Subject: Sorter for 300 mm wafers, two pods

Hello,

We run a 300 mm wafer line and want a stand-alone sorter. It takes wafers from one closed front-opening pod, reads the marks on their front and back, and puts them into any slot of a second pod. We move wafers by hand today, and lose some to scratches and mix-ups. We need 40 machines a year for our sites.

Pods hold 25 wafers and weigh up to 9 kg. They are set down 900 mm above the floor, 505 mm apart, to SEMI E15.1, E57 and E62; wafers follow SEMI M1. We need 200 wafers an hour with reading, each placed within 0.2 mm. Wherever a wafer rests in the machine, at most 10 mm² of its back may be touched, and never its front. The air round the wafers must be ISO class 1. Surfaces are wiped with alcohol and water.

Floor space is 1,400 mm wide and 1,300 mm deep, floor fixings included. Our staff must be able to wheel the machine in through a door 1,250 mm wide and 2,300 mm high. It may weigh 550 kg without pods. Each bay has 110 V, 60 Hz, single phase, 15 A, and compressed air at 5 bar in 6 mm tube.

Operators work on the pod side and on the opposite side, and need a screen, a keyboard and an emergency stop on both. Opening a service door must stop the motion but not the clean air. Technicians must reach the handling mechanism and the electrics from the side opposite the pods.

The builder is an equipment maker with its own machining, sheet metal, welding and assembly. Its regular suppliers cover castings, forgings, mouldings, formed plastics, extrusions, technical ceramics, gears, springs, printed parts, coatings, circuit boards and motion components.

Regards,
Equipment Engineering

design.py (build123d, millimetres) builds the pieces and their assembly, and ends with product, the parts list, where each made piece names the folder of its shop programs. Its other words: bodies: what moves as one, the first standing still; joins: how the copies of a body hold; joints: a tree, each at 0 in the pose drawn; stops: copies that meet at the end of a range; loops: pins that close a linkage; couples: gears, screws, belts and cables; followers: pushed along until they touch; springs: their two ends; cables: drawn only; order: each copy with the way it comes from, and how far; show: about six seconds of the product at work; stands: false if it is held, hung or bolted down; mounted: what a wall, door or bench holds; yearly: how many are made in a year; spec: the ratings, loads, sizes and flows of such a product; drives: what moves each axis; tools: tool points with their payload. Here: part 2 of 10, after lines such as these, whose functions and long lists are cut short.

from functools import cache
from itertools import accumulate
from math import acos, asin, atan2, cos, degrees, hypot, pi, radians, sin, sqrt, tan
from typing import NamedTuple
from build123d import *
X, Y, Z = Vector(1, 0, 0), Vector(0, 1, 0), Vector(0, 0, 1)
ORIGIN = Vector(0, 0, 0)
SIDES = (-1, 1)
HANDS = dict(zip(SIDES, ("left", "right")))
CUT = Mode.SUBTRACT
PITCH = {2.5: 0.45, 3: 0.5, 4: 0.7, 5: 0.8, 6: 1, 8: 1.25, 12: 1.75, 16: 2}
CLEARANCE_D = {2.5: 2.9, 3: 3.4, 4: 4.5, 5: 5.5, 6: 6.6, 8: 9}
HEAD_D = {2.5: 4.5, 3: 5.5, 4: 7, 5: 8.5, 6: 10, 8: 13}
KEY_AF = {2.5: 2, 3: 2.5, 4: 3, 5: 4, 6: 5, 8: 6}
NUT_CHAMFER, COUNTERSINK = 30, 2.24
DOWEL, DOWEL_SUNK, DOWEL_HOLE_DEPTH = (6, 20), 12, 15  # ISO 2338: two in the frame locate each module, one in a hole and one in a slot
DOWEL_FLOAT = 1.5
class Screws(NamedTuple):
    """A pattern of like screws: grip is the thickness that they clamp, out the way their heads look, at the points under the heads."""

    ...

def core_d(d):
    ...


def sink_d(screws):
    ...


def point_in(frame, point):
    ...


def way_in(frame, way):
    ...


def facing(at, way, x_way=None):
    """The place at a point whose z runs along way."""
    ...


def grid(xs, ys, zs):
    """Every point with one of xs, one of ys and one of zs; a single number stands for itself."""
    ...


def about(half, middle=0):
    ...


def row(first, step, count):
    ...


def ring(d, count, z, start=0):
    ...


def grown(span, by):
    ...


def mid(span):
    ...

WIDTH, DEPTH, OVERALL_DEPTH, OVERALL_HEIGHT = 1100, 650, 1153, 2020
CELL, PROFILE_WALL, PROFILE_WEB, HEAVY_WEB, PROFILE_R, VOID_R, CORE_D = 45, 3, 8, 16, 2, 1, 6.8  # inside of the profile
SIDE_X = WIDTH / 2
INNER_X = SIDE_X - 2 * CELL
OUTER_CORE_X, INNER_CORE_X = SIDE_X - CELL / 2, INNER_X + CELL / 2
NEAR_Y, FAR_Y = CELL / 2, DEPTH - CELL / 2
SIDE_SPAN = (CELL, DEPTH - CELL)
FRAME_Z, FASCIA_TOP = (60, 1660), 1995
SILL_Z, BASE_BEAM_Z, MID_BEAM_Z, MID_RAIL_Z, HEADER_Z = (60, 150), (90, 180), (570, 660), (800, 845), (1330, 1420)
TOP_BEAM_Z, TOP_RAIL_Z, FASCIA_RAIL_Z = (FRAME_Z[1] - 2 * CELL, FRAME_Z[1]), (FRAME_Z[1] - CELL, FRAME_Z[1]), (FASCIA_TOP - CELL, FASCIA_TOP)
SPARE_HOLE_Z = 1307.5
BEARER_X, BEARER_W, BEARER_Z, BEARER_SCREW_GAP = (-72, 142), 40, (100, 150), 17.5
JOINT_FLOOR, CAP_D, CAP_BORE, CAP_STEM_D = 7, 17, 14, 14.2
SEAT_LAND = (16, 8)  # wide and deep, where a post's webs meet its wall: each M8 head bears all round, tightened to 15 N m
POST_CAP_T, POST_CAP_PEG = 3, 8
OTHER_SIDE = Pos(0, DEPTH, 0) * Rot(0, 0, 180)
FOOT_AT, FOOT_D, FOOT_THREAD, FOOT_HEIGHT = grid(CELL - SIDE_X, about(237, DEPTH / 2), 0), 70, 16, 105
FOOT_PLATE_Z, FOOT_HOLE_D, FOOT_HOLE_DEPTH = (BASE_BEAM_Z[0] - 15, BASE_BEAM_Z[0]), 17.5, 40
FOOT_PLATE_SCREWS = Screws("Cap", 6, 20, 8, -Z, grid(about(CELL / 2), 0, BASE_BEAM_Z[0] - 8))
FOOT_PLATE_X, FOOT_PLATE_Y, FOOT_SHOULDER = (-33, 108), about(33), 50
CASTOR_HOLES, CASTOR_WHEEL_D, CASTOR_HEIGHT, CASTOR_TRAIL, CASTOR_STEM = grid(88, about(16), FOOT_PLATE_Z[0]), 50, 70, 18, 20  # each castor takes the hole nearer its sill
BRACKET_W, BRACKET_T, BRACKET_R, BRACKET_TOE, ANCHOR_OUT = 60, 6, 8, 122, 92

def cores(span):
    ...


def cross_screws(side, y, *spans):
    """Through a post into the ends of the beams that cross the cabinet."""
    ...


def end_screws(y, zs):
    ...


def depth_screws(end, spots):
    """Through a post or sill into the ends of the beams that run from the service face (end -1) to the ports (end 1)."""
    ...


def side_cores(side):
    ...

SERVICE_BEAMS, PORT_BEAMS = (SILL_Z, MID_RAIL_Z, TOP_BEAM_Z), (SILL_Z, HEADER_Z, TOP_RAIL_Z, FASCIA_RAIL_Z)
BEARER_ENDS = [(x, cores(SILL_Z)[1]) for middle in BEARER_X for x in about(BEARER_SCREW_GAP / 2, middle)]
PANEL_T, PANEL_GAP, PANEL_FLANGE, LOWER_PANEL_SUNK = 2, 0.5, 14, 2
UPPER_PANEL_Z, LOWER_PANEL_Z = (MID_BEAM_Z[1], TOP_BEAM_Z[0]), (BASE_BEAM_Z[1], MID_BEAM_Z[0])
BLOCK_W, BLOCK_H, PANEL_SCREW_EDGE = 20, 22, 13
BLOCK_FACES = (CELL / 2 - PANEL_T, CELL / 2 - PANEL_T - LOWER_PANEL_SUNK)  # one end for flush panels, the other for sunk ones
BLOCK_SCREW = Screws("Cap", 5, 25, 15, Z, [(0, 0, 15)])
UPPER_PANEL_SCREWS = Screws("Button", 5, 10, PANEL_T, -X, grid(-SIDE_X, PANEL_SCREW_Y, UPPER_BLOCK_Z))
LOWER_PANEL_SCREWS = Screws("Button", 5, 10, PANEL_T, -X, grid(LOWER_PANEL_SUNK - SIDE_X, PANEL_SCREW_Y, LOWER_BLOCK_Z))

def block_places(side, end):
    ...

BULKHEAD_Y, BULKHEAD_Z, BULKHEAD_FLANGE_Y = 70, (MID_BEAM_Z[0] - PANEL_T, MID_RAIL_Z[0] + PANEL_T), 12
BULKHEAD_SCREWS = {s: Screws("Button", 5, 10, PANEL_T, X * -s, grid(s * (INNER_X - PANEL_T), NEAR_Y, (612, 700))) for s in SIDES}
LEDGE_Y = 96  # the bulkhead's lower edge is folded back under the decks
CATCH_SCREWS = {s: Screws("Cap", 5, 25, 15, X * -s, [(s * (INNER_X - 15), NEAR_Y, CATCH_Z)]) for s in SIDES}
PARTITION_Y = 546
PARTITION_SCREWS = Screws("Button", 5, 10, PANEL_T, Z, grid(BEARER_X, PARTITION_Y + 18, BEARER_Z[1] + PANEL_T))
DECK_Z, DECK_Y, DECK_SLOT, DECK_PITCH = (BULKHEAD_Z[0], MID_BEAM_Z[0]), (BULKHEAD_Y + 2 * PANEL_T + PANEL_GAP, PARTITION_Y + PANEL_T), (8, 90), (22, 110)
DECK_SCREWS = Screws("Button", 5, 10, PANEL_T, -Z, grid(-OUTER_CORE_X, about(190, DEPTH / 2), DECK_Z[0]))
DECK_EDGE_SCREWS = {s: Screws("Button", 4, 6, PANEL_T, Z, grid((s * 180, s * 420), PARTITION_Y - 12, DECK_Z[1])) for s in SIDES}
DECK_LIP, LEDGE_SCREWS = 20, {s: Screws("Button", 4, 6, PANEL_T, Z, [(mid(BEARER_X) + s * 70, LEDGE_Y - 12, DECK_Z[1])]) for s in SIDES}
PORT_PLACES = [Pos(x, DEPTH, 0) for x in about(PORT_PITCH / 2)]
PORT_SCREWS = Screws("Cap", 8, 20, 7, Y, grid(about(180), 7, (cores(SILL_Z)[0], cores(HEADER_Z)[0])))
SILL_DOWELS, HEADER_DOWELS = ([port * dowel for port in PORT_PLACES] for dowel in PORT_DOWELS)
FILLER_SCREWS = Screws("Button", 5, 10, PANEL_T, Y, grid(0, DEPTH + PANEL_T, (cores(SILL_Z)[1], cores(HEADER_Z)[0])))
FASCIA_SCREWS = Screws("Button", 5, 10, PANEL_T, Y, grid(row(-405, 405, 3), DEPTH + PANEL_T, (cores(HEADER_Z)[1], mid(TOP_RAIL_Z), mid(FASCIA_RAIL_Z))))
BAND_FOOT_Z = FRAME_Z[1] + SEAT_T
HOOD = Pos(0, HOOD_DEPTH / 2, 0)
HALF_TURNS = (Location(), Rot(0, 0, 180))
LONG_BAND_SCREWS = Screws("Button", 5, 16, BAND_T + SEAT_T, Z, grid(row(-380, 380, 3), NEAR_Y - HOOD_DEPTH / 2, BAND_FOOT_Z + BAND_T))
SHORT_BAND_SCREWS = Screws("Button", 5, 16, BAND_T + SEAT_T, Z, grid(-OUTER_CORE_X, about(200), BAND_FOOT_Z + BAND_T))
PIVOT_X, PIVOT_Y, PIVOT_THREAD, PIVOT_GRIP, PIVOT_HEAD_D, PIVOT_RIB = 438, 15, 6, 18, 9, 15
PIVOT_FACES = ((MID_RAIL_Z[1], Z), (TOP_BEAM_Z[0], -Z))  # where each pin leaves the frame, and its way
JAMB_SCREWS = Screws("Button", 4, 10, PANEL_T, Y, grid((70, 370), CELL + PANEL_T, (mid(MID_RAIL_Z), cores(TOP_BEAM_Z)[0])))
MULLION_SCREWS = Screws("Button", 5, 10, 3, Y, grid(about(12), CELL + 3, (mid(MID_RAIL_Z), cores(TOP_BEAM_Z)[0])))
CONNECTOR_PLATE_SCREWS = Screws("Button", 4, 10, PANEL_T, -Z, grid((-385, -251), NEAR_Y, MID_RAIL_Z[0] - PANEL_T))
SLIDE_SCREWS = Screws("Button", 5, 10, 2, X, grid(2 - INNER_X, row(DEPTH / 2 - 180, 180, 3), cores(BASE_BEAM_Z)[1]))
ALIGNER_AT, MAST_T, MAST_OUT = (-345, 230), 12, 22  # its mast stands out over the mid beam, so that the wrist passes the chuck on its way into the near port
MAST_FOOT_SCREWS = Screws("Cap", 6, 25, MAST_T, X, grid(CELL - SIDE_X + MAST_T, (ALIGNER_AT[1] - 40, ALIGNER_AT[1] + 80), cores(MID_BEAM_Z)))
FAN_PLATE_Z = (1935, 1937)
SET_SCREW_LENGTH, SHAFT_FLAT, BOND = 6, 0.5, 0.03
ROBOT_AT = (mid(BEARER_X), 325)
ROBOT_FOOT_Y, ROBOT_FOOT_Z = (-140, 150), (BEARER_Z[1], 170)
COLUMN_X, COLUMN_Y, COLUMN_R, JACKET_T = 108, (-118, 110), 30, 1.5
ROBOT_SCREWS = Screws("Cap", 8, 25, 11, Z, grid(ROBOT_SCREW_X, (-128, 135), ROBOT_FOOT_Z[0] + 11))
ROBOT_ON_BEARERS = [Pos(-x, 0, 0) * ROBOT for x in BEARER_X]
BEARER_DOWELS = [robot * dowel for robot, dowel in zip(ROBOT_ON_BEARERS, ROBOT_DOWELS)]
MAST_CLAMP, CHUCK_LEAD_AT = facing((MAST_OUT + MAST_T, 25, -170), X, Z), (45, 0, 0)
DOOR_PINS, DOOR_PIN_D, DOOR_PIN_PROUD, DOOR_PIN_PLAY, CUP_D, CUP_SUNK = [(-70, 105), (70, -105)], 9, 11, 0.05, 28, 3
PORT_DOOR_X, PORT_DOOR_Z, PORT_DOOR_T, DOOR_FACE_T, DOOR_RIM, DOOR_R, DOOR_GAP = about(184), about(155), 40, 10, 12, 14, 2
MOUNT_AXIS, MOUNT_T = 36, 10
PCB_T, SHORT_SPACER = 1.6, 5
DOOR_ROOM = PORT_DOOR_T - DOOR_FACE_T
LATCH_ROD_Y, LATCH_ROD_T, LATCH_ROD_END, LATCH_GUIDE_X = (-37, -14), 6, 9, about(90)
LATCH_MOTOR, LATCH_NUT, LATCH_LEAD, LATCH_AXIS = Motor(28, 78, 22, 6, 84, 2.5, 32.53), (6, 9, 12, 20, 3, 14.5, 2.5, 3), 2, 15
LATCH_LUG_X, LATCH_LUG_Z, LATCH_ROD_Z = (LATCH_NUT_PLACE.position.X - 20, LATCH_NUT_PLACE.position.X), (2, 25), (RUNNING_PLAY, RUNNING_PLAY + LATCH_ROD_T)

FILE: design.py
LATCH_LUG_SCREWS = Screws("Cap", 4, 16, 11, Z, grid(mid(LATCH_LUG_X), grown(LATCH_ROD_Y, -5.5), LATCH_ROD_Z[1] + 11))
LATCH_MOUNT_SCREWS = Screws("Cap", 4, 10, 5, Y, grid(about(22), 5 - LATCH_AXIS, MOUNT_T / 2))
FINGER_X, FINGER_LENGTH, FINGER_HUB_R, FINGER_TIP_R, FINGER_Z = 108, 98, 7, 4, (DOOR_RIM + 1, DOOR_RIM + 7)
FINGER_PLACES = [facing((s * FINGER_X, PORT_DOOR_Z[1] - DOOR_RIM, DOOR_ROOM / 2), Y, X * -s) for s in SIDES]
FIBRE_HEAD, FIBRE_HOLE_D, FIBRE_HOLE_X = (3, 8), 3.1, 130
FIBRE_HOLES = grid(about(FIBRE_HOLE_X), PORT_DOOR_Z[1], DOOR_ROOM / 2)
BARB_D, BARB_LENGTH, VACUUM_BORE, VACUUM_DEPTH, VACUUM_PORT_D, VACUUM_PORT_AT = 3, 5, 1.5, 15, 1.2, (DOOR_PIN_D / 2, 0, 2.3)
DOOR_GLAND, DOOR_HUB_PLACE, DOOR_HUB_SIZE = facing((0, PORT_DOOR_Z[0] + DOOR_RIM, DOOR_ROOM / 2), Y), Pos(0, -97, 0), (60, 30, 26)
DOOR_HUB_SCREWS = Screws("Cap", 3, 10, 4, Z, grid(about(22), 0, 4))


# ---- Service doors, in the cabinet's datum; both turn on pins at their outer edges
BUSH_FLANGE, BUSH_D, BUSH_DEPTH, BUSH_BORE, PIVOT_PLAY, PIVOT_SLOT, PIVOT_RELIEF, END_PLAY = 3, 8, 8, 5, 0.08, 1.5, (4.6, 2), 1
DOORS_Z = (MID_RAIL_Z[1] + BUSH_FLANGE, TOP_BEAM_Z[0] - BUSH_FLANGE - END_PLAY)
CONSOLE_SWING, WINDOW_SWING = 100, 100
STILE, STILE_WALL, STILE_WEB, STILE_CORE = 32, 2.5, 6, 5
WINDOW_X = (3, PIVOT_X + STILE / 2)
STILE_X, WINDOW_RAIL_Z = grown(WINDOW_X, -STILE / 2), grown(DOORS_Z, -STILE / 2)
STILE_SCREWS = [Screws("Cap", 6, 20, 6, X * s, grid(x - s * (STILE / 2 - 6), STILE / 2, WINDOW_RAIL_Z)) for s, x in zip(SIDES, STILE_X)]
PANE_Y = (STILE, STILE + 5)
PANE_SCREW_Z = row(mid(DOORS_Z) - 300, 300, 3)
PANE_SCREWS = Screws("Button", 4, 12, 5, Y, grid(STILE_X[1], PANE_Y[1], PANE_SCREW_Z) + grid(about(90, mid(WINDOW_X)), PANE_Y[1], WINDOW_RAIL_Z))
BLANK_PLACE, BLANK_D, BLANK_T, PROBE_HOLE_D = facing((372, PANE_Y[0], 1005), -Y), 76, 3, 48
BLANK_SCREWS = Screws("Button", 3, 8, BLANK_T, Z, ring(64, 3, BLANK_T, 90))
MULLION_X, MULLION_T, MULLION_Y = about(22), 3, 58
MULLION_BACK, GUARD_LEAD_X = MULLION_Y + MULLION_T, 13
# Each door has a coded switch on the mullion and its actuator on the leaf; two pot magnets hold the window door on its seal
GUARD_SIZE, ACTUATOR_T, GUARD_Z = (18, 50, 13), 6, (mid(DOORS_Z), 1400)
GUARD_SWITCHES = [facing((GUARD_LEAD_X, MULLION_Y, GUARD_Z[0]), -Y), facing((-GUARD_LEAD_X + 4, MULLION_BACK, GUARD_Z[1]), Y)]
STRIKE_D, STRIKE_T, MAGNET_D, BUFFER_D = 20, 3, 16, 8
STRIKE_SCREWS = Screws("Countersunk", 4, 16, STRIKE_T + PANE_SCREWS.grip, Y, grid(STILE_X[0], PANE_Y[1] + STRIKE_T, PANE_SCREW_Z[::2]))
MAGNET_PLACES, BUFFER_PLACE = [facing((MULLION_X[1] - 6, MULLION_Y, z), -Y) for z in PANE_SCREW_Z[::2]], facing((-10.5, MULLION_Y, 1130), -Y)
JAMB_X, JAMB_Z = WINDOW_X[1] - 46, grown(DOORS_Z, -STILE)
WINDOW_SEAL_W, WINDOW_SEAL_FREE, CONSOLE_SEAL_W, CONSOLE_SEAL_FREE = 12, 11, 7, 4.5
GUARD_SWITCH_SCREWS = Screws("Button", 4, 12, 9, Z, grid(0, about(17), 9))
ACTUATOR_SCREWS, WINDOW_ACTUATOR = Screws("Button", 4, 6, 3, Z, grid(0, about(17), 3)), facing((STILE_X[0], PANE_Y[1], GUARD_Z[0]), Y)
WINDOW_ACTUATOR_SCREWS = ACTUATOR_SCREWS._replace(length=16, grip=ACTUATOR_SCREWS.grip + PANE_SCREWS.grip).moved(WINDOW_ACTUATOR)

# ---- Console: a formed shell on a steel pan
CONSOLE_X, CONSOLE_Z, SHELL_T, WELL_Y = (-455, -3), grown(DOORS_Z, -PANEL_T), 3, 50
PAN_Y = (WELL_Y + SHELL_T, WELL_Y + SHELL_T + PANEL_T)
CONSOLE_ACTUATOR = facing((MULLION_X[0] - 2 - GUARD_SIZE[0] / 2, PAN_Y[1], GUARD_Z[1]), Y)
SHELL_DRAFT, WELL_DRAFT, RIM_NOTCH, BARREL_PLAY = 1.5, 5, (8, PANEL_T + 0.5), 0.3
SCREEN_WELL = (-438, -383, -52, 1244, 1379, 1552)  # left, ledge's edge, right, bottom, ledge, top; at the face
SCREEN_WELL_FLOOR = (-428, -377, -68, 1258, 1382, 1540)
KEYBOARD_WELL, KEYBOARD_WELL_FLOOR = (-392, -52, 894, 1175), (-381, -68, 908, 1163)  # left, right, bottom, top
PAD_WELL_X, PAD_WELL_Y = (-277, -175), 24
WELL_STEP_X, WELL_STEP_Z, WELL_STEP_H = (-160, -40), (1232, 1295), 14  # in the corner under the screen
BUTTON_X, STOP_Z, STOP_WELL_D, STOP_SLOT, STOP_WELL_Y, STRIP_W, STRIP_Z, STRIP_Y = -418, 1294, 52, (37, 80), 22, 35, (1134, 1284), 8
KEY_SWITCH_AT, KEY_WELL_D, KEY_WELL_Y = (-126, 1205), 42, 12
CONTROLS = {"Stop button": ((BUTTON_X, STOP_WELL_Y, STOP_Z), 22), "Start button": ((BUTTON_X, STRIP_Y, 1224), 16), "Power lamp": ((BUTTON_X, STRIP_Y, 1155), 22),
            "Key switch": ((KEY_SWITCH_AT[0], KEY_WELL_Y, KEY_SWITCH_AT[1]), 16)}  # seat and thread
LOCK_AT, LOCK_D, CAM_R, CAM_TIP_R, CAM_EDGE, CAM_RAMP = (-37, 0, 1098), 16, 8, 7, 0.5, 15
CAM_TIP = Pos(24, 0, 0) * Rot(0, 0, 35)  # its ramp runs onto the mullion squarely
SPINDLE_D, SPINDLE_AF, CAM_PLAY = 8, 6, 0.2
CAM_SCREW = Screws("Button", 4, 10, 3, -Z, [(0, 0, -MULLION_Y - MULLION_T - 3)])
SPINDLE_TAP = CAM_SCREW._replace(grip=CAM_PLAY)
SCREEN_PLACE = facing((-227, WELL_Y, 1377), -Y)
BEZEL_SIZE, BEZEL_Z, BEZEL_WINDOW, DISPLAY_SIZE = (273, 207), (22, 55), (217, 161), (250, 186)
BEZEL_LIP, BEZEL_BEVEL, DISPLAY_PLUG_D, LEAD_HOLE_D = 5, 3.5, 20, 6
BEZEL_SCREWS = [Screws("Cap", 3, 10, 4, X * s, grid(s * (DISPLAY_SIZE[0] / 2 + 4), about(70), 36)) for s in SIDES]
THROUGH_PAN = SHELL_T + PANEL_T
DISPLAY_SCREWS = Screws("Button", 4, 12, THROUGH_PAN, -Z, grid(about(37.5), about(37.5), -THROUGH_PAN))  # VESA 75
TOWER_PLACE, TOWER_D, TOWER_OUT, TOWER_BASE, TOWER_TIER, TOWER_TIERS = facing((-410, WELL_Y, 1383), -Y), 25, 27, 40, 29, 4
TOWER_H = TOWER_BASE + TOWER_TIERS * TOWER_TIER + 3
TOWER_LEAD = Pos(0, 23, 0)
TOWER_SCREWS = Screws("Button", 4, 12, THROUGH_PAN, -Z, grid(0, (14, 32), -THROUGH_PAN))
TOUCH_PAD_PLACE, TOUCH_PAD_SIZE = facing((mid(PAD_WELL_X), PAD_WELL_Y, 1209), -Y), (88, 68)
TOUCH_FACE, TOUCH_PLATE, TOUCH_PLATE_UP = Pos(0, 0, 23) * Rot(-11, 0, 0), (62, 44, 0.8), 7
TOUCH_PAD_SCREWS = Screws("Button", 3, 8, SHELL_T, -Z, grid(about(25), 0, -SHELL_T))
KEYBOARD_AXIS, KEYBOARD_LEAD_AT, KEYBOARD_LEAD_DROP = Pos(-224, 24, 1126), (-352, 26, 1184), 22
TRAY_X, TRAY_Z, TRAY_Y, TRAY_NECK_X, HINGE_X, HINGE_W, HINGE_D = about(145), (-168, -33), (-18, -4), about(117), about(128), 20, 22
KEYBOARD_CASE, KEYBOARD_PLAY = (grown(TRAY_X, -14), grown(TRAY_Z, -13)), 0.25  # under the mask
TRAY_NECK_T, TRAY_FLOOR, TRAY_WELL = 10, 3, [grown(span, KEYBOARD_PLAY) for span in KEYBOARD_CASE]
LEAD_BAY, TRAY_LEAD_AT, TRAY_LEAD_D = (10, 24), (-138, -11, TRAY_Z[1]), 3.2
KEY_PITCH, KEY_COLUMNS, KEY_TOP_Z, FUNCTION_ROW_Z, MASK_T = 16.5, 15, -66, -57, 1
KEY_ROWS = [[0.25, *[1] * 12, 1.75, 1], [0, 0.75, *[1] * 12, 1.25, 1], [0, *[1] * 12, 2, 1], [0, 1.5, *[1] * 10, 1.5, 1, 1], [0, *[1] * 4, 5, *[1] * 6]]  # indent, then widths
HINGE_OUT, HINGE_PLACES = WELL_Y - KEYBOARD_AXIS.position.Y, [Pos(x, 0, 0) for x in HINGE_X]
HINGE_SCREWS = Screws("Button", 4, 12, THROUGH_PAN, Y, grid(0, HINGE_OUT + THROUGH_PAN, (-19, 3)))
KEYBOARD_SCREWS = HINGE_SCREWS.moved(*HINGE_PLACES)
LEAF_SCREWS = Screws("Cap", 4, 10, 4, Y, grid((-17, -27), 0, 0))
LEAF_PLACES = [Pos(HINGE_X[0], 0, 0) * Rot(0, 180, 0), Pos(HINGE_X[1], 0, 0)]

# ---- Fascia over the ports, with the second screen, keyboard, touch pad, stop button and lamp tower
FASCIA_FACE = DEPTH + PANEL_T
FRONT_SCREEN_PLACE, FRONT_TOWER_PLACE = facing((0, FASCIA_FACE, 1755), Y, -X), facing((340, FASCIA_FACE, OVERALL_HEIGHT - TOWER_H), Y, -X)
FRONT_STOP_PLACE, FRONT_PAD_PLACE = facing((-340, FASCIA_FACE, 1470), Y), facing((-225, FASCIA_FACE, 1470), Y, -X)
FRONT_KEYBOARD_AXIS, FOLDED_UP = Pos(0, FASCIA_FACE + HINGE_OUT, 1445) * HALF_TURNS[1], Rot(180, 0, 0)  # it is stowed clear of the pods' way
FRONT_LEAD_AT = point_in(FRONT_KEYBOARD_AXIS, (-162, HINGE_OUT, 0))
USB_LEAD_X = about(14, FRONT_SCREEN_PLACE.position.X)
TOP_RAIL_WAYS = [(10, FRONT_SCREEN_PLACE.position.X), (LEAD_HOLE_D, (*USB_LEAD_X, FRONT_TOWER_PLACE.position.X))]


def through_fascia(screws, place, length=10):
    """A pattern of the console's, for this thinner wall."""
    return screws._replace(length=length, grip=PANEL_T).moved(place * Pos(screws.out * (PANEL_T - screws.grip)))


FRONT_SCREEN_SCREWS, FRONT_TOWER_SCREWS = through_fascia(DISPLAY_SCREWS, FRONT_SCREEN_PLACE), through_fascia(TOWER_SCREWS, FRONT_TOWER_PLACE)
FRONT_KEYBOARD_SCREWS, FRONT_PAD_SCREWS = through_fascia(KEYBOARD_SCREWS, FRONT_KEYBOARD_AXIS), through_fascia(TOUCH_PAD_SCREWS, FRONT_PAD_PLACE, 8)

# ---- Electrical bay, in the cabinet's datum
BAY_PANEL_X, BAY_PANEL_Z = about(INNER_X - 1), (SILL_Z[1], MID_RAIL_Z[0] - 1)
BAY_LIP, BAY_TILT, BAY_AWAY = 8, 12, 750  # the panel's lip stands in a groove of the sill: it is tilted off its catches, and then lifted out
SILL_GROOVE_Y, SILL_GROOVE_DEPTH, SILL_RIB = about(3, 13.3), BAY_LIP + 1, 15  # its back wall stops the tilt
EARTH_TAB_PLACE, EARTH_TAB, EARTH_TAB_FOOT = facing((-185, PANEL_T, 740), Y), (6.3, 0.8, 11), (10, 22)  # a spot weld on each side of the blade
BAY_WINDOWS = {"connectors": ((-404, -230), (716, BAY_PANEL_Z[1] + 10)), "pressure": ((-412, -336), (497, 528)), "disks": ((-218, -102), (200, 230)), "isolator": ((80, 150), (398, 474))}
CONNECTOR_X, CONNECTOR_Y, CONNECTOR_LOW = (-400, -236), 8, 724
CONNECTOR_HOLES = [((15, 17), grid(row(-389, 22, 3), 0, 777)), ((20, 11), grid(-292.5, 0, row(738, 16, 3)) + grid(-327, 0, row(738, 16, 2))), ((11, 42), grid((-266, -246), 0, 758))]
ROUND_SOCKET_AT, NETWORK_SOCKET = (-321, 0, 777), ((-389, -374), (739, 758))
BOARD_PLATE_X, BOARD_PLATE_Z, BOARD_SHELF_Y = (-153, 425), (578, 792), 15
BOARD_PLATE_FACE = BULKHEAD_Y - PANEL_T
BOARD_PLATE_SCREWS = Screws("Button", 4, 6, PANEL_T, -Y, grid((-62, 88, 412), BOARD_PLATE_FACE, (678, 768)))
HARNESS_PLUG, HARNESS_PLUG_AT, HARNESS_HOOD, HARNESS_D = (42, 11), (135, 32, BOARD_PLATE_Z[0]), 44, 11
HARNESS_SAG = [Vector(x, HARNESS_PLUG_AT[1], z) for x, z in ((HARNESS_PLUG_AT[0], 502), (250, 486), (325, 493), (365, 500), (435, 510))]
SIGNAL_PLUG, SIGNAL_PLUG_AT, SIGNAL_HOOD = (11, 20), grid(row(296, 21, 5), 38, BOARD_PLATE_Z[0]), 32
PRESSURE_TAP_AT = (-258, BULKHEAD_Y, 745)
SPARE_THREAD, BULKHEAD_SPARES = 3, [(-367, BULKHEAD_Y, 655), (-383, BULKHEAD_Y, 638)]
BOARD_PLATE_SPARES = [*grid((-138, -82), BOARD_PLATE_FACE, (624, 765)), *grid((-42, 64), BOARD_PLATE_FACE, row(603, 74, 3)), *grid((320, 400), BOARD_PLATE_FACE, (609, 762)), (99, BOARD_PLATE_FACE, 717)]
SHELF_SLOT, SHELF_SLOT_AT = (42, 6), grid((195, 255), 31, BOARD_PLATE_Z[0])
SUB_D_SOCKETS = {"Serial socket": ((20, 11), (-327, 0, 754)), "Parallel socket": ((11, 42), (-266, 0, 758))}
BOARD_SPACER, BOARD_SIZE = 10, (100, 160)
BOARD_PLACE = facing((237, BOARD_PLATE_FACE - BOARD_SPACER, 689), -Y)
BOARD_SCREWS = Screws("Button", 3, 16, PCB_T + BOARD_SPACER, Z, grid(about(45), about(75), PCB_T))
MODULE_Y, MODULE_RISE, MODULE_HEADER_X, BOARD_HOLE_D = (0, 61), 11, 43, 3.2
BOARD_TERMINALS, BOARD_SUPPLY_AT, BOARD_BUS_AT = grid(about(44), (-32, -58), PCB_T), (0, -72, PCB_T), (12, 70.5, PCB_T)
GAUGE_X, GAUGE_Y, GAUGE_Z = (-434, -316), (4, 64), (470, 548)
GAUGE_LCD, GAUGE_LCD_PLACE = (76, 24, 2), facing((mid(GAUGE_X), GAUGE_Y[0] + 3, 514), -Y)
DISK_LCD, DISK_LCD_PLACE = (84, 18, 2), facing((91, 0, 50), -Y)
GAUGE_SCREWS = Screws("Button", 4, 10, PANEL_T, Y, grid(grown(GAUGE_X, -15), GAUGE_Y[1] + PANEL_T, mid(GAUGE_Z)))
GAUGE_BRACKET_SCREWS = Screws("Button", 5, 10, PANEL_T, X, grid(PANEL_T - INNER_X, NEAR_Y, (450, 520)))
DRAWER_X, DRAWER_Y, DRAWER_Z, DRAWER_PULL = about(447), (16, 538), (154, 169), 380
DRAWER_GRIP, DRAWER_R, DRAWER_BACK_TOP = 9, 7, 255
DRAWER_NOTCHES = {"the robot's notch": (about(COLUMN_X + 6, ROBOT_AT[0]), (ROBOT_AT[1] + ROBOT_FOOT_Y[0], DRAWER_Y[1] + 20)), "the hand's notch": ((7, 74), (DRAWER_Y[0] - 20, DRAWER_Y[0] + 8))}
DRAWER_LATCH, DRAWER_LATCH_H, BOLT_D, BOLT_LIFT = Pos(141, NEAR_Y, DRAWER_Z[1]), 28, 6, 6
DRAWER_LATCH_SCREWS = Screws("Cap", 4, 25, 17, Z, grid(about(10), 8, 17))
SLIDE_Y, SLIDE_Z, SLIDE_TAB = (CELL + PANEL_GAP, CELL + PANEL_GAP + 500), (146, 188), (2, 12, 6)  # the runner's tab stops it with 120 still in the track
SLIDE_PLACES = (Location(), Pos(0, 0, sum(SLIDE_Z)) * Rot(0, 180, 0))  # one slide serves either side
RUNNER_FLANGE = (10, 4)  # along the runner's middle; it lies in a rebate of the drawer's edge
DRAWER_SCREWS = {s: Screws("Button", 4, 10, RUNNER_FLANGE[1], Z, grid(s * (DRAWER_X[1] - RUNNER_FLANGE[0] / 2), row(70, 220, 3), DRAWER_Z[1])) for s in SIDES}
DRAWER_HANDLE_SPAN, DRAWER_HANDLE_RISE, DRAWER_HANDLE_PLACE = 125, 46, Pos(21, 30, DRAWER_Z[1])
DRAWER_HANDLE_SCREWS = Screws("Cap", 5, 16, DRAWER_GRIP, -Z, grid(about(DRAWER_HANDLE_SPAN / 2), 0, -DRAWER_GRIP))
# What stands on the drawer: width, depth, height, and each copy's front left corner
UNITS = {"UPS": ((164, 380, 218), [(-420, 30)]), "Computer": ((170, 395, 312), [(-250, 16)]), "Power supply": ((50, 125, 179), [(-53, 45), (13, 45)]),
         "Port driver": ((44, 120, 222), [(156, 45), (156, 200)]), "Servo amplifier": ((216, 120, 224), [(204, 45), (204, 200)]), "Earth bar": ((14, 28, 248), [(423, 35)])}
SUPPLY_BOARD_X, AMPLIFIER_STEP = (-11, 52), 10
UPS_CREASE = [(46, 150), (70, 128, 40), (80, 80, 120), (104, 28)]
SUPPLY_IN_AT, SUPPLY_FRONT_AT, SUPPLY_REAR_AT = (25, 108, PCB_T), (25, 19, PCB_T), (42, 72, PCB_T)
SUPPLY_BOARD_SCREWS = Screws("Button", 3, 12, PCB_T + SHORT_SPACER, Z, grid((6, 44), (8, 117), UNITS["Power supply"][0][2] + SHORT_SPACER + PCB_T))
ISOLATOR_PLACE, ISOLATOR_PLATE, ISOLATOR_DEPTH, DIVIDER_X, DIVIDER_BACK, DIVIDER_TOP = facing((114, 28, 435), -Y), 58, 58, 76, 175, 470
DIVIDER_FRONT, DIVIDER_EDGE, DIVIDER_GUSSET = 40, 12, (46, 38)  # the gusset: wide and high
DIVIDER_SCREWS = Screws("Button", 4, 10, PANEL_T, Z, grid(DIVIDER_X + 18, (60, 160), DRAWER_Z[1] + PANEL_T))
GEAR_X, GEAR_Y, GEAR_RAIL_Z = (160, 436), 430, 420
GEAR_PLATE_SCREWS = Screws("Button", 4, 10, PANEL_T, Z, grid(grown(GEAR_X, -25), GEAR_Y + 18, DRAWER_Z[1] + PANEL_T))
GEAR_RAIL = facing((GEAR_X[0], GEAR_Y, GEAR_RAIL_Z), -Y)
GEAR_RAIL_SCREWS = Screws("Button", 4, 6, 1, Z, grid(row(30, 216, 2), 0, 1))
GEAR = {"Circuit breaker": (36, 85, 70), "Contactor": (45, 77, 86), "Safety relay": (22.5, 99, 100), "Fuse block": (37, 72, 60), "Terminal strip": (124, 56, 47)}
GEAR_LEFT = dict(zip(GEAR, accumulate((w + 1 for w, _, _ in GEAR.values()), initial=3)))
GUARD_GEAR = ("Contactor", "Safety relay")  # on the divider's leaf over the power supplies, for the guards and the drives; the pair on the gear plate serves the stop buttons
GUARD_LEAF_Y, GUARD_RAIL_X = DIVIDER_BACK + PANEL_T, (39, 109)
GUARD_RAIL, GUARD_RAIL_SCREWS = facing((-36, GUARD_LEAF_Y, DIVIDER_TOP - 18), -Y), GEAR_RAIL_SCREWS._replace(at=grid((50, 98), 0, 1))
AIR_SET_PLACE, VALVE_PLACE = facing((-410, PARTITION_Y, 470), -Y), facing((-300, PARTITION_Y, 470), -Y)
VALVE_SOCKET_AT = (0, -44, 37)  # on the duct that joins the solenoids
AIR_SCREWS = Screws("Button", 4, 10, PANEL_T, -Z, grid(about(13), 0, -PANEL_T))


def unit_places(piece):
    return [Pos(x, y, DRAWER_Z[1]) for x, y in UNITS[piece][1]]


def unit_screws(piece):
    w, d, _ = UNITS[piece][0]
    return Screws("Cap", 4, 16, DRAWER_GRIP, -Z, grid((20, w - 20) if w > 100 else w / 2, (d / 4, 3 * d / 4), -DRAWER_GRIP))


# ---- Ways of the wiring. Two blind-mate couplers join the drawer to the fixed harness, so that pulling it cuts the mains and opens the UPS's remote-off loop
COUPLERS, COUPLER_SIZE, COUPLER_NOSE, COUPLER_FLANGE = {s: Pos(s * 330, 0, 225) for s in SIDES}, (110, 36), (100, 26), (138, 40)
PARTITION_BACK, DRAWER_BACK, PLUG_Y, SOCKET_BACK = PARTITION_Y + PANEL_T, DRAWER_Y[1] - PANEL_T, (505, 566), 590
PLUG_SCREWS = Screws("Button", 4, 10, 6, -Y, grid(about(62), DRAWER_BACK - 6, 0))
PLUG_BRACKET = (200, 45)  # wide, and its foot; the gear plate carries the other plug
HEEL_SCREWS = {s: Screws("Button", 5, 10, PANEL_T, Z, grid(about(55, place.position.X), DRAWER_Y[1] - 12, DRAWER_Z[1] + PANEL_T)) for s, place in COUPLERS.items()}
SOCKET_SCREWS = Screws("Button", 4, 10, 6, Y, grid(about(62), PARTITION_BACK + 6, 0))
TROUGH_Y, TROUGH_TOP = 600, 190
RISER_X, RISER_Y, RISER_Z, RISER_OUTLET_Z = (CELL + PANEL_T - SIDE_X, PANEL_T - INNER_X), (562, SIDE_SPAN[1] - 1), (300, 1560), 1447
RISER_SCREWS = Screws("Button", 5, 10, PANEL_T, X, grid(RISER_X[1], FAR_Y, about(580, mid(RISER_Z))))
RISER_PLACES = dict(zip(SIDES, (Location(), Pos(0, 0, sum(RISER_Z)) * Rot(0, 180, 0))))
GROMMET_HOLE, GROMMET_BORE = 20, 14
GROMMETS = {"Partition": [facing((x, PARTITION_Y, z), -Y) for x, z in ((VALVE_PLACE.position.X, 340), (ROBOT_AT[0], 250))],
            "Deck left": [Pos(-480, ALIGNER_AT[1] + MAST_CLAMP.position.Y, DECK_Z[1])], "Console pan": [facing((-275, PAN_Y[1], 1209), Y)]}
FACILITY_X, FACILITY_Y, FACILITY_TOP, FACILITY_WINDOW = (470, 532), (395, 535), 335, ((405, 495), (205, 325))
FACILITY_SCREWS = Screws("Button", 5, 10, PANEL_T, Z, grid(INNER_CORE_X, grown(FACILITY_Y, -25), BASE_BEAM_Z[1] + PANEL_T))
INLET_PLACE, INLET_D, INLET_DEPTH, AIR_INLET_PLACE = facing((FACILITY_X[1], 450, 288), X), 38, 36, facing((FACILITY_X[1], 450, 226), X)
INLET_SCREWS = Screws("Button", 4, 6, 3, Z, grid(about(25), 0, 3))
FAN_SOCKET_PLACE, FAN_PLUG_Z, BARREL_D, BARREL_LENGTH = Pos(493, 252, BAND_FOOT_Z), (3, 36), 16, 28
HUB_PLACE, HUB_SIZE = facing((SCREEN_PLACE.position.X, PAN_Y[1], 1465), Y), (120, 60, 25)
HUB_SCREWS = Screws("Button", 4, 12, THROUGH_PAN, -Z, grid(about(40), 10, -THROUGH_PAN))
LUG_T, LUG_REACH, LUG_D = 0.8, 16, 5
EARTH_SCREW = Screws("Button", 4, 6, LUG_T, Z, [(0, 0, LUG_T)])
EARTH_POINTS = {"Facility plate": facing((FACILITY_X[1] - PANEL_T, 515, 315), -X, -Z), "Service post left": facing((-INNER_X, NEAR_Y, 300), X, -Z),
                "Service post right": facing((INNER_X, NEAR_Y, 558), -X, -Z), "Drawer": facing((-430, 230, DRAWER_Z[1]), Z, -Y), "Bulkhead": facing((-216, BULKHEAD_Y, 743), -Y, -Z),
                "Board plate": facing((404, 32, BOARD_PLATE_Z[0]), -Z), "Fan plate": facing((370, 460, FAN_PLATE_Z[0]), -Z, Y), "Console pan": facing((-180, PAN_Y[1], 1225), Y, Z)}
# Cables run along a tie mount's x
TIE_BASE, TIE_LOOP, TIE_OFF = (20, 20, 4), (22, 13), 10.5
TIE_MOUNTS = {"Bulkhead": [facing((-431, BULKHEAD_Y, 605), -Y), facing((-281, BULKHEAD_Y, 603), -Y) * Rot(0, 0, 55), facing((-252, BULKHEAD_Y, 696), -Y, Z), facing((240, BULKHEAD_Y + PANEL_T, 780), Y)],
              "Service post left": [facing((-476, CELL, z), Y, Z) for z in (400, 950)], "Console pan": [facing((-440, PAN_Y[1], 1420), Y, Z)]}


def earth_screw(piece):
    return EARTH_SCREW.moved(EARTH_POINTS[piece])


# ======== Features, used inside BuildPart ========

def outline(plane, corners):
    """A sketch through corners (u, v) or (u, v, radius)."""
    with BuildSketch(plane) as sketch:
        Polygon(*[c[:2] for c in corners], align=None)
        for u, v, radius in (c for c in corners if len(c) > 2):
            fillet(sketch.vertices().sort_by_distance((u, v, 0))[0], radius)
    return sketch.sketch


def slab(axis, corners, span, mode=Mode.ADD):
    """An outline extruded over span; corners are (y, z) along X, (x, z) along Y and (x, y) along Z."""
    plane = Plane.YZ.offset(span[0]) if axis == X else Plane.XZ.offset(-span[0]) if axis == Y else Plane.XY.offset(span[0])
    extrude(outline(plane, corners), span[1] - span[0], dir=axis, mode=mode)


def oblong(us, vs, radius):
    return [(us[0], vs[0], radius), (us[1], vs[0], radius), (us[1], vs[1], radius), (us[0], vs[1], radius)]


def blocks(size, middles, mode=Mode.ADD):
    with Locations(*middles):
        Box(*size, mode=mode)


def block(xs, ys, zs, mode=Mode.ADD):
    blocks([abs(s[1] - s[0]) for s in (xs, ys, zs)], [(mid(xs), mid(ys), mid(zs))], mode)


def rods(d, starts, way, length, mode=Mode.ADD):
    with Locations(*[Plane(Vector(p), z_dir=way) for p in starts]):
        Cylinder(d / 2, length, align=(Align.CENTER, Align.CENTER, Align.MIN), mode=mode)


def rod(d, start, way, length):
    rods(d, [start], way, length)


def holes(d, starts, way, depth):
    rods(d, starts, way, depth, CUT)


def hole(d, start, way, depth):
    holes(d, [start], way, depth)


def turned(profile, place=Location(), mode=Mode.ADD):
    """A profile of (radius, z) corners revolved about the z of place."""
    revolve(place * outline(Plane.XZ, profile), Axis.Z.located(place), mode=mode)


def drill(d, start, way, depth):
    """A hole that ends in the drill's point."""
    turned([(0, 0), (d / 2, 0), (d / 2, depth), (0, depth + 0.3 * d)], facing(start, way), CUT)


def clear(*patterns, sink=0):
    """Clearance holes through what the screws clamp, counterbored as deep as sink."""
    for s in patterns:
        holes(CLEARANCE_D[s.d], s.at, -s.out, s.grip)
        if sink:
            holes(sink_d(s), s.at, s.out, sink)
        if s.kind == "Countersunk":
            r = COUNTERSINK * s.d / 2
            for p in s.at:
                turned([(0, 0), (r, 0), (0, -r)], facing(p, s.out), CUT)


def slots(d, middles, run, way, depth):
    """Slots in which a round of size d can move by the vector run to either side."""
    with BuildSketch(*[Plane(Vector(p), run, way) for p in middles]) as sketch:
        SlotCenterToCenter(2 * run.length, d)
    extrude(sketch.sketch, depth, dir=way, mode=CUT)


def tap(*patterns):
    """Tapped holes: the thread runs 1.5 pitches past the screw's tip, the core hole 2 pitches further."""
    for s in patterns:
        mouths, depth = [Vector(p) - s.out * s.grip for p in s.at], s.length - s.grip + 1.5 * PITCH[s.d]
        holes(s.d, mouths, -s.out, depth)
        holes(core_d(s.d), mouths, -s.out, depth + 2 * PITCH[s.d])


def dowel_seats(places):
    for place in places:
        hole(DOWEL[0], place.position, way_in(place, -Z), DOWEL_HOLE_DEPTH)


def dowel_holes(places, thickness):
    """The slot points at the hole, so that the dowels' distance may vary."""
    (first, second), way = (place.position for place in places), way_in(places[0], Z)
    hole(DOWEL[0], first, way, thickness)
    slots(DOWEL[0] + BOND, [second], (second - first).normalized() * DOWEL_FLOAT, way, thickness)


def grommet_holes(piece):
    for place in GROMMETS[piece]:
        hole(GROMMET_HOLE, place.position, way_in(place, -Z), PANEL_T)


def coupler_slab(size, ys, place=Location(), play=0, mode=Mode.ADD, radius=3):
    x, _, z = place.position
    slab(Y, oblong(about(size[0] / 2 + play, x), about(size[1] / 2 + play, z), radius + play), ys, mode)


def folded(axis, path, t, span, radius=None):
    """Sheet of thickness t folded along a path, with its metal on the left of the way; the inside radius is t unless given."""
    points, radius = [Vector(p) for p in path], radius or t
    lefts = [Z.cross(b - a).normalized() for a, b in zip(points, points[1:])]
    near, far = [path[0]], [tuple(points[0] + lefts[0] * t)[:2]]
    for p, a, b in zip(points[1:], lefts, lefts[1:]):
        q, turns_left = p + (a + b) * (t / (1 + a.dot(b))), a.cross(b).Z > 0
        near.append((p.X, p.Y, radius + t * turns_left))
        far.append((q.X, q.Y, radius + t * (not turns_left)))
    slab(axis, [*near, path[-1], tuple(points[-1] + lefts[-1] * t)[:2], *far[::-1]], span)


# ======== Standard parts ========

@cache
def make_screw(kind, d, length):
    """Socket screws: Cap ISO 4762, Button ISO 7380, Countersunk ISO 10642, Set ISO 4026."""
    shank = [(0, -length), (0.38 * d, -length), (d / 2, 0.12 * d - length), (d / 2, (1 - COUNTERSINK) * d / 2 if kind == "Countersunk" else 0)]
    head, top, socket, depth = {
        "Cap": ([(HEAD_D[d] / 2, 0), (HEAD_D[d] / 2, 0.9 * d), (HEAD_D[d] / 2 - 0.1 * d, d), (0, d)], d, KEY_AF[d], 0.55 * d),
        "Button": ([(0.95 * d, 0), (0.95 * d, 0.1 * d), (0.75 * d, 0.36 * d), (0.42 * d, 0.55 * d), (0, 0.55 * d)], 0.55 * d, 0.62 * d, 0.35 * d),
        "Countersunk": ([(COUNTERSINK * d / 2, 0), (0, 0)], 0, 0.62 * d, 0.37 * d),
        "Set": ([(0, 0)], 0, d / 2, 0.39 * length)}[kind]
    with BuildPart() as p:
        turned(shank + head)
        with BuildSketch(Plane.XY.offset(top)):
            RegularPolygon(socket / 2, 6, major_radius=False)
        extrude(amount=-depth, mode=CUT)
    return p.part


def make_dowel(d, length):
    with BuildPart() as p:
        turned([(0, 0), (0.4 * d, 0), (d / 2, 0.1 * d), (d / 2, length - 0.1 * d), (0.4 * d, length), (0, length)])
    return p.part

def make_tube(bore, outside, length):
    with BuildPart() as p:
        rod(outside, ORIGIN, Z, length)
        hole(bore, ORIGIN, Z, length)
    return p.part


def make_e_clip(groove, outside, t):
    with BuildPart() as p:
        rod(outside, ORIGIN, Z, t)
        hole(groove, ORIGIN, Z, t)
        block((0, outside), about(0.45 * groove), (0, t), CUT)
    return p.part


def make_inner_ring(bore, outside, width):
    return make_tube(bore, bore + 0.32 * (outside - bore), width)


def make_outer_ring(bore, outside, width):
    return make_tube(bore + 0.32 * (outside - bore) + 0.06, outside, width)


def make_nut(d, across_flats, height):
    with BuildPart() as p:
        with BuildSketch():
            RegularPolygon(across_flats / 2, 6, major_radius=False)
            Circle(d / 2, mode=CUT)
        extrude(amount=height)
        face = 0.48 * across_flats
        turned([(0, 0), (face, 0), (face + height / 2 / tan(radians(NUT_CHAMFER)), height / 2), (face, height), (0, height)], mode=Mode.INTERSECT)
    return p.part


# ======== Frame ========

@cache
def profile_section(across, up, cell=CELL, wall=PROFILE_WALL, web=PROFILE_WEB, core=CORE_D, rib=0, land=None):
    """A closed extrusion of across x up cells: a cored hub in each, and webs on the grid lines, which take the screws; rib widens the upright web to one side, land the foot of each web."""
    w, h = across * cell, up * cell
    with BuildSketch() as voids:
        Rectangle(w - 2 * wall, h - 2 * wall)
        with GridLocations(cell, cell, across, up):
            Rectangle(cell, web, mode=CUT)
            Rectangle(web, cell, mode=CUT)
            RegularPolygon(web / 2 + core + 1, 4, mode=CUT)
        if rib:
            Rectangle(rib, h, align=(Align.MAX, Align.CENTER), mode=CUT)
        if land:
            with GridLocations(cell, h - land[1], across, 2):
                Rectangle(*land, mode=CUT)
            with GridLocations(w - land[1], cell, 2, up):
                Rectangle(*land[::-1], mode=CUT)
        fillet(voids.vertices(), VOID_R)
    with BuildSketch() as section:
        RectangleRounded(w, h, PROFILE_R)
        add(voids.sketch, mode=CUT)
        with GridLocations(cell, cell, across, up):
            Circle(core / 2, mode=CUT)
    return section.sketch


def cross_beam(y, zs, **section):
    extrude(Plane((-INNER_X, y, mid(zs)), Y, X) * profile_section(1, len(cores(zs)), **section), 2 * INNER_X)
    tap(*end_screws(y, zs))


def side_beam(zs, across=1):
    extrude(Plane((across * CELL / 2 - SIDE_X, CELL, mid(zs)), X, Y) * profile_section(across, 2), DEPTH - 2 * CELL)
    tap(*[depth_screws(end, side_cores(-1)) for end in SIDES])


def post(side, end, top, beams):
    y = FAR_Y if end > 0 else NEAR_Y
    extrude(Pos(side * (SIDE_X - CELL), y, FRAME_Z[0]) * profile_section(2, 1, land=SEAT_LAND), top - FRAME_Z[0])
    clear(cross_screws(side, y, *beams), depth_screws(end, side_cores(side)), sink=2 * CELL)
    tap(BLOCK_SCREW.moved(*block_places(side, end)))


def make_service_post(side):
    with BuildPart() as p:
        post(side, -1, FRAME_Z[1], SERVICE_BEAMS)
        tap(BULKHEAD_SCREWS[side], CATCH_SCREWS[side], GAUGE_BRACKET_SCREWS, earth_screw(f"Service post {HANDS[side]}"))
    return p.part


def make_port_post(side):
    with BuildPart() as p:
        post(side, 1, FASCIA_TOP, PORT_BEAMS)
        hole(CAP_BORE, (side * SIDE_X, FAR_Y, SPARE_HOLE_Z), X * -side, CELL / 2)
        tap(RISER_SCREWS.moved(RISER_PLACES[side]))
    return p.part


def sill(end, rib=0):
    cross_beam(FAR_Y if end > 0 else NEAR_Y, SILL_Z, web=HEAVY_WEB, rib=rib)
    clear(depth_screws(end, BEARER_ENDS), sink=CELL)


def make_service_sill():
    with BuildPart() as p:
        sill(-1, SILL_RIB)
        hole(CLEARANCE_D[BOLT_D], (DRAWER_LATCH.position.X, NEAR_Y, SILL_Z[1]), -Z, BOLT_LIFT)
        block(about(INNER_X), SILL_GROOVE_Y, (SILL_Z[1] - SILL_GROOVE_DEPTH, SILL_Z[1]), CUT)
    return p.part


def make_port_sill():
    with BuildPart() as p:
        sill(1)
        tap(PORT_SCREWS.moved(*PORT_PLACES), FILLER_SCREWS)
        dowel_seats(SILL_DOWELS)
    return p.part


def door_beam(zs, face, way):
    """Its profile's upright web is wide enough to be tapped for the doors' pivots, whose heads are sunk."""
    cross_beam(NEAR_Y, zs, rib=PIVOT_RIB)
    holes(PIVOT_THREAD, grid(about(PIVOT_X), PIVOT_Y, face), -way, PIVOT_GRIP)
    holes(PIVOT_HEAD_D + 1, grid(about(PIVOT_X), PIVOT_Y, face - way.Z * PIVOT_GRIP), -way, 2 * CELL)
    tap(MULLION_SCREWS, JAMB_SCREWS)


def make_mid_rail():
    with BuildPart() as p:
        door_beam(MID_RAIL_Z, *PIVOT_FACES[0])
        tap(CONNECTOR_PLATE_SCREWS)
    return p.part


def make_lintel():
    with BuildPart() as p:
        door_beam(TOP_BEAM_Z, *PIVOT_FACES[1])
        tap(LONG_BAND_SCREWS.moved(HOOD))
    return p.part


def make_port_header():
    with BuildPart() as p:
        cross_beam(FAR_Y, HEADER_Z, web=HEAVY_WEB)
        tap(PORT_SCREWS.moved(*PORT_PLACES), FILLER_SCREWS, FASCIA_SCREWS)
        dowel_seats(HEADER_DOWELS)
    return p.part


def make_top_rail():
    with BuildPart() as p:
        cross_beam(FAR_Y, TOP_RAIL_Z)
        for d, xs in TOP_RAIL_WAYS:
            holes(d, grid(xs, FAR_Y, TOP_RAIL_Z[0]), Z, CELL)
        tap(FASCIA_SCREWS)
    return p.part


def make_fascia_rail():
    with BuildPart() as p:
        cross_beam(FAR_Y, FASCIA_RAIL_Z)
        tap(FASCIA_SCREWS)
    return p.part


def make_base_beam():
    with BuildPart() as p:
        side_beam(BASE_BEAM_Z, across=2)
        holes(FOOT_HOLE_D, FOOT_AT, Z, BASE_BEAM_Z[0] + FOOT_HOLE_DEPTH)
        tap(FOOT_PLATE_SCREWS.moved(*map(Pos, FOOT_AT)), SLIDE_SCREWS, FACILITY_SCREWS.moved(OTHER_SIDE))
    return p.part


def make_mid_beam():
    """Either side can take an aligner."""
    with BuildPart() as p:
        side_beam(MID_BEAM_Z)
        tap(DECK_SCREWS, MAST_FOOT_SCREWS)
    return p.part


def make_top_beam():
    with BuildPart() as p:
        side_beam(TOP_BEAM_Z)
        tap(SHORT_BAND_SCREWS.moved(HOOD))
    return p.part


def make_bearer():
    with BuildPart() as p:
        block(about(BEARER_W / 2), SIDE_SPAN, BEARER_Z)
        tap(*[s.moved(Pos(-BEARER_X[0], 0, 0)) for s in (depth_screws(-1, BEARER_ENDS), depth_screws(1, BEARER_ENDS), PARTITION_SCREWS)])
        tap(ROBOT_SCREWS.moved(*ROBOT_ON_BEARERS))
        dowel_seats(BEARER_DOWELS)
    return p.part


def make_hole_cap():
    with BuildPart() as p:
        turned([(0, 0), (5.5, 0), (5.5, -5), (6.5, -5), (CAP_STEM_D / 2, -4), (CAP_STEM_D / 2, 0), (CAP_D / 2, 0), (CAP_D / 2, 0.6), (5, 1.8), (0, 2)])
    return p.part


def make_post_cap():
    with BuildPart() as p:
        slab(Z, oblong(about(CELL), about(CELL / 2), PROFILE_R), (0, POST_CAP_T))
        chamfer(p.edges().group_by(Axis.Z)[-1], 1)
        rods(CORE_D + 0.1, grid(about(CELL / 2), 0, 0), -Z, POST_CAP_PEG)
    return p.part


def make_foot_plate():
    with BuildPart() as p:
        block(FOOT_PLATE_X, FOOT_PLATE_Y, FOOT_PLATE_Z)
        holes(FOOT_THREAD, [ORIGIN, *CASTOR_HOLES], Z, FOOT_PLATE_Z[1])
        clear(FOOT_PLATE_SCREWS, sink=10)
    return p.part


def make_levelling_foot():
    with BuildPart() as p:
        turned([(0, 0), (FOOT_D / 2, 0), (FOOT_D / 2, 9), (15, 22), (15, FOOT_SHOULDER), (FOOT_THREAD / 2, FOOT_SHOULDER), (FOOT_THREAD / 2, FOOT_HEIGHT), (0, FOOT_HEIGHT)])
    return p.part


def make_castor():
    axle = CASTOR_WHEEL_D / 2 - CASTOR_HEIGHT
    with BuildPart() as p:
        turned([(0, -16), (23, -16), (23, -4), (15, -4), (15, 0), (FOOT_THREAD / 2, 0), (FOOT_THREAD / 2, CASTOR_STEM), (0, CASTOR_STEM)])
        slab(Y, [(-14, -16), (16, -16), (CASTOR_TRAIL + 12, axle - 10, 8), (CASTOR_TRAIL - 10, axle - 10, 8)], about(19))
        block(about(50), about(16), (-CASTOR_HEIGHT, -19), CUT)
        rod(CASTOR_WHEEL_D, (CASTOR_TRAIL, -14, axle), Y, 28)
        rod(10, (CASTOR_TRAIL, -22, axle), Y, 44)
    return p.part


def make_floor_bracket():
    """Its fork slides onto the foot's shoulder once the machine is level, so its toe always lies on the floor; the nut that clamps it also locks the foot."""
    leg, tip = -CELL + BRACKET_T - 2, 25
    with BuildPart() as p:
        folded(Y, [(-BRACKET_TOE, 0), (leg, 0), (leg, FOOT_SHOULDER), (tip, FOOT_SHOULDER)], BRACKET_T, about(BRACKET_W / 2), BRACKET_R)
        slots(FOOT_HOLE_D, [(tip, 0, FOOT_SHOULDER)], X * tip, Z, BRACKET_T)
        hole(13.5, (-ANCHOR_OUT, 0, 0), Z, BRACKET_T)
    return p.part


def make_floor_anchor():
    """Nut, square washer and stud, down to the floor line."""
    with BuildPart() as p:
        rod(12, (0, 0, -BRACKET_T), Z, BRACKET_T + 19)
        slab(Z, oblong(about(18), about(18), 2), (0, 3))
        with BuildSketch():
            RegularPolygon(9, 6, major_radius=False)
        extrude(amount=14)
    return p.part


# ======== Panels ========

def block_end_screws():
    return [UPPER_PANEL_SCREWS._replace(out=X * s, at=[(s * (face + PANEL_T), 0, PANEL_SCREW_EDGE)]) for s, face in zip((1, -1), BLOCK_FACES)]


def make_panel_block():
    with BuildPart() as p:
        block((-BLOCK_FACES[1], BLOCK_FACES[0]), about(BLOCK_W / 2), (0, BLOCK_H))
        clear(BLOCK_SCREW, sink=BLOCK_H)
        tap(*block_end_screws())
    return p.part


def side_panel(zs, screws):
    x, (low, high) = screws.at[0][0], grown(zs, -PANEL_GAP)
    folded(Y, [(x + PANEL_FLANGE, high), (x, high), (x, low), (x + PANEL_FLANGE, low)], PANEL_T, grown(SIDE_SPAN, -PANEL_GAP))
    clear(screws)


def make_upper_side_panel():
    with BuildPart() as p:
        side_panel(UPPER_PANEL_Z, UPPER_PANEL_SCREWS)
    return p.part


def make_lower_side_panel():
    with BuildPart() as p:
        side_panel(LOWER_PANEL_Z, LOWER_PANEL_SCREWS)
    return p.part


def make_facility_panel():
    """The lower panel of the far side, with a window on the mains and air inlets."""
    ys, zs = FACILITY_WINDOW
    with BuildPart() as p:
        side_panel(LOWER_PANEL_Z, LOWER_PANEL_SCREWS)
        slab(X, oblong([DEPTH - y for y in ys], zs, 6), (-SIDE_X, -OUTER_CORE_X), CUT)
    return p.part


def make_bulkhead():
    back, top, bend = BULKHEAD_Y + PANEL_T, BULKHEAD_Z[1], 2 * PANEL_T + 1
    with BuildPart() as p:
        folded(Z, [(INNER_X, BULKHEAD_FLANGE_Y), (INNER_X, back), (-INNER_X, back), (-INNER_X, BULKHEAD_FLANGE_Y)], PANEL_T, (BULKHEAD_Z[0] - PANEL_T + bend, top - bend))
        folded(X, [(LEDGE_Y, BULKHEAD_Z[0]), (back, BULKHEAD_Z[0]), (back, top), (CELL + PANEL_GAP, top)], PANEL_T, about(INNER_X - bend))
        clear(*BULKHEAD_SCREWS.values(), *CATCH_SCREWS.values())
        tap(BOARD_PLATE_SCREWS, *LEDGE_SCREWS.values(), earth_screw("Bulkhead"))
        holes(SPARE_THREAD, BULKHEAD_SPARES, Y, PANEL_T)
        holes(CLEARANCE_D[4], [*BOARD_SCREWS.moved(BOARD_PLACE).at, PRESSURE_TAP_AT], Y, 20)
    return p.part


def make_partition():
    """Its foot is folded into a trough for the lines that cross the cabinet."""
    top, low = DECK_Z[0] - PANEL_T, BEARER_Z[1]
    with BuildPart() as p:
        folded(X, [(PARTITION_Y - 22, top), (PARTITION_Y, top), (PARTITION_Y, low), (TROUGH_Y, low), (TROUGH_Y, TROUGH_TOP)], PANEL_T, about(INNER_X - 1))
        for place in COUPLERS.values():
            coupler_slab(COUPLER_NOSE, (PARTITION_Y, PARTITION_BACK), place, 2, CUT)
        grommet_holes("Partition")
        clear(PARTITION_SCREWS, AIR_SCREWS.moved(AIR_SET_PLACE, VALVE_PLACE))
        tap(*DECK_EDGE_SCREWS.values(), SOCKET_SCREWS.moved(*COUPLERS.values()))
    return p.part
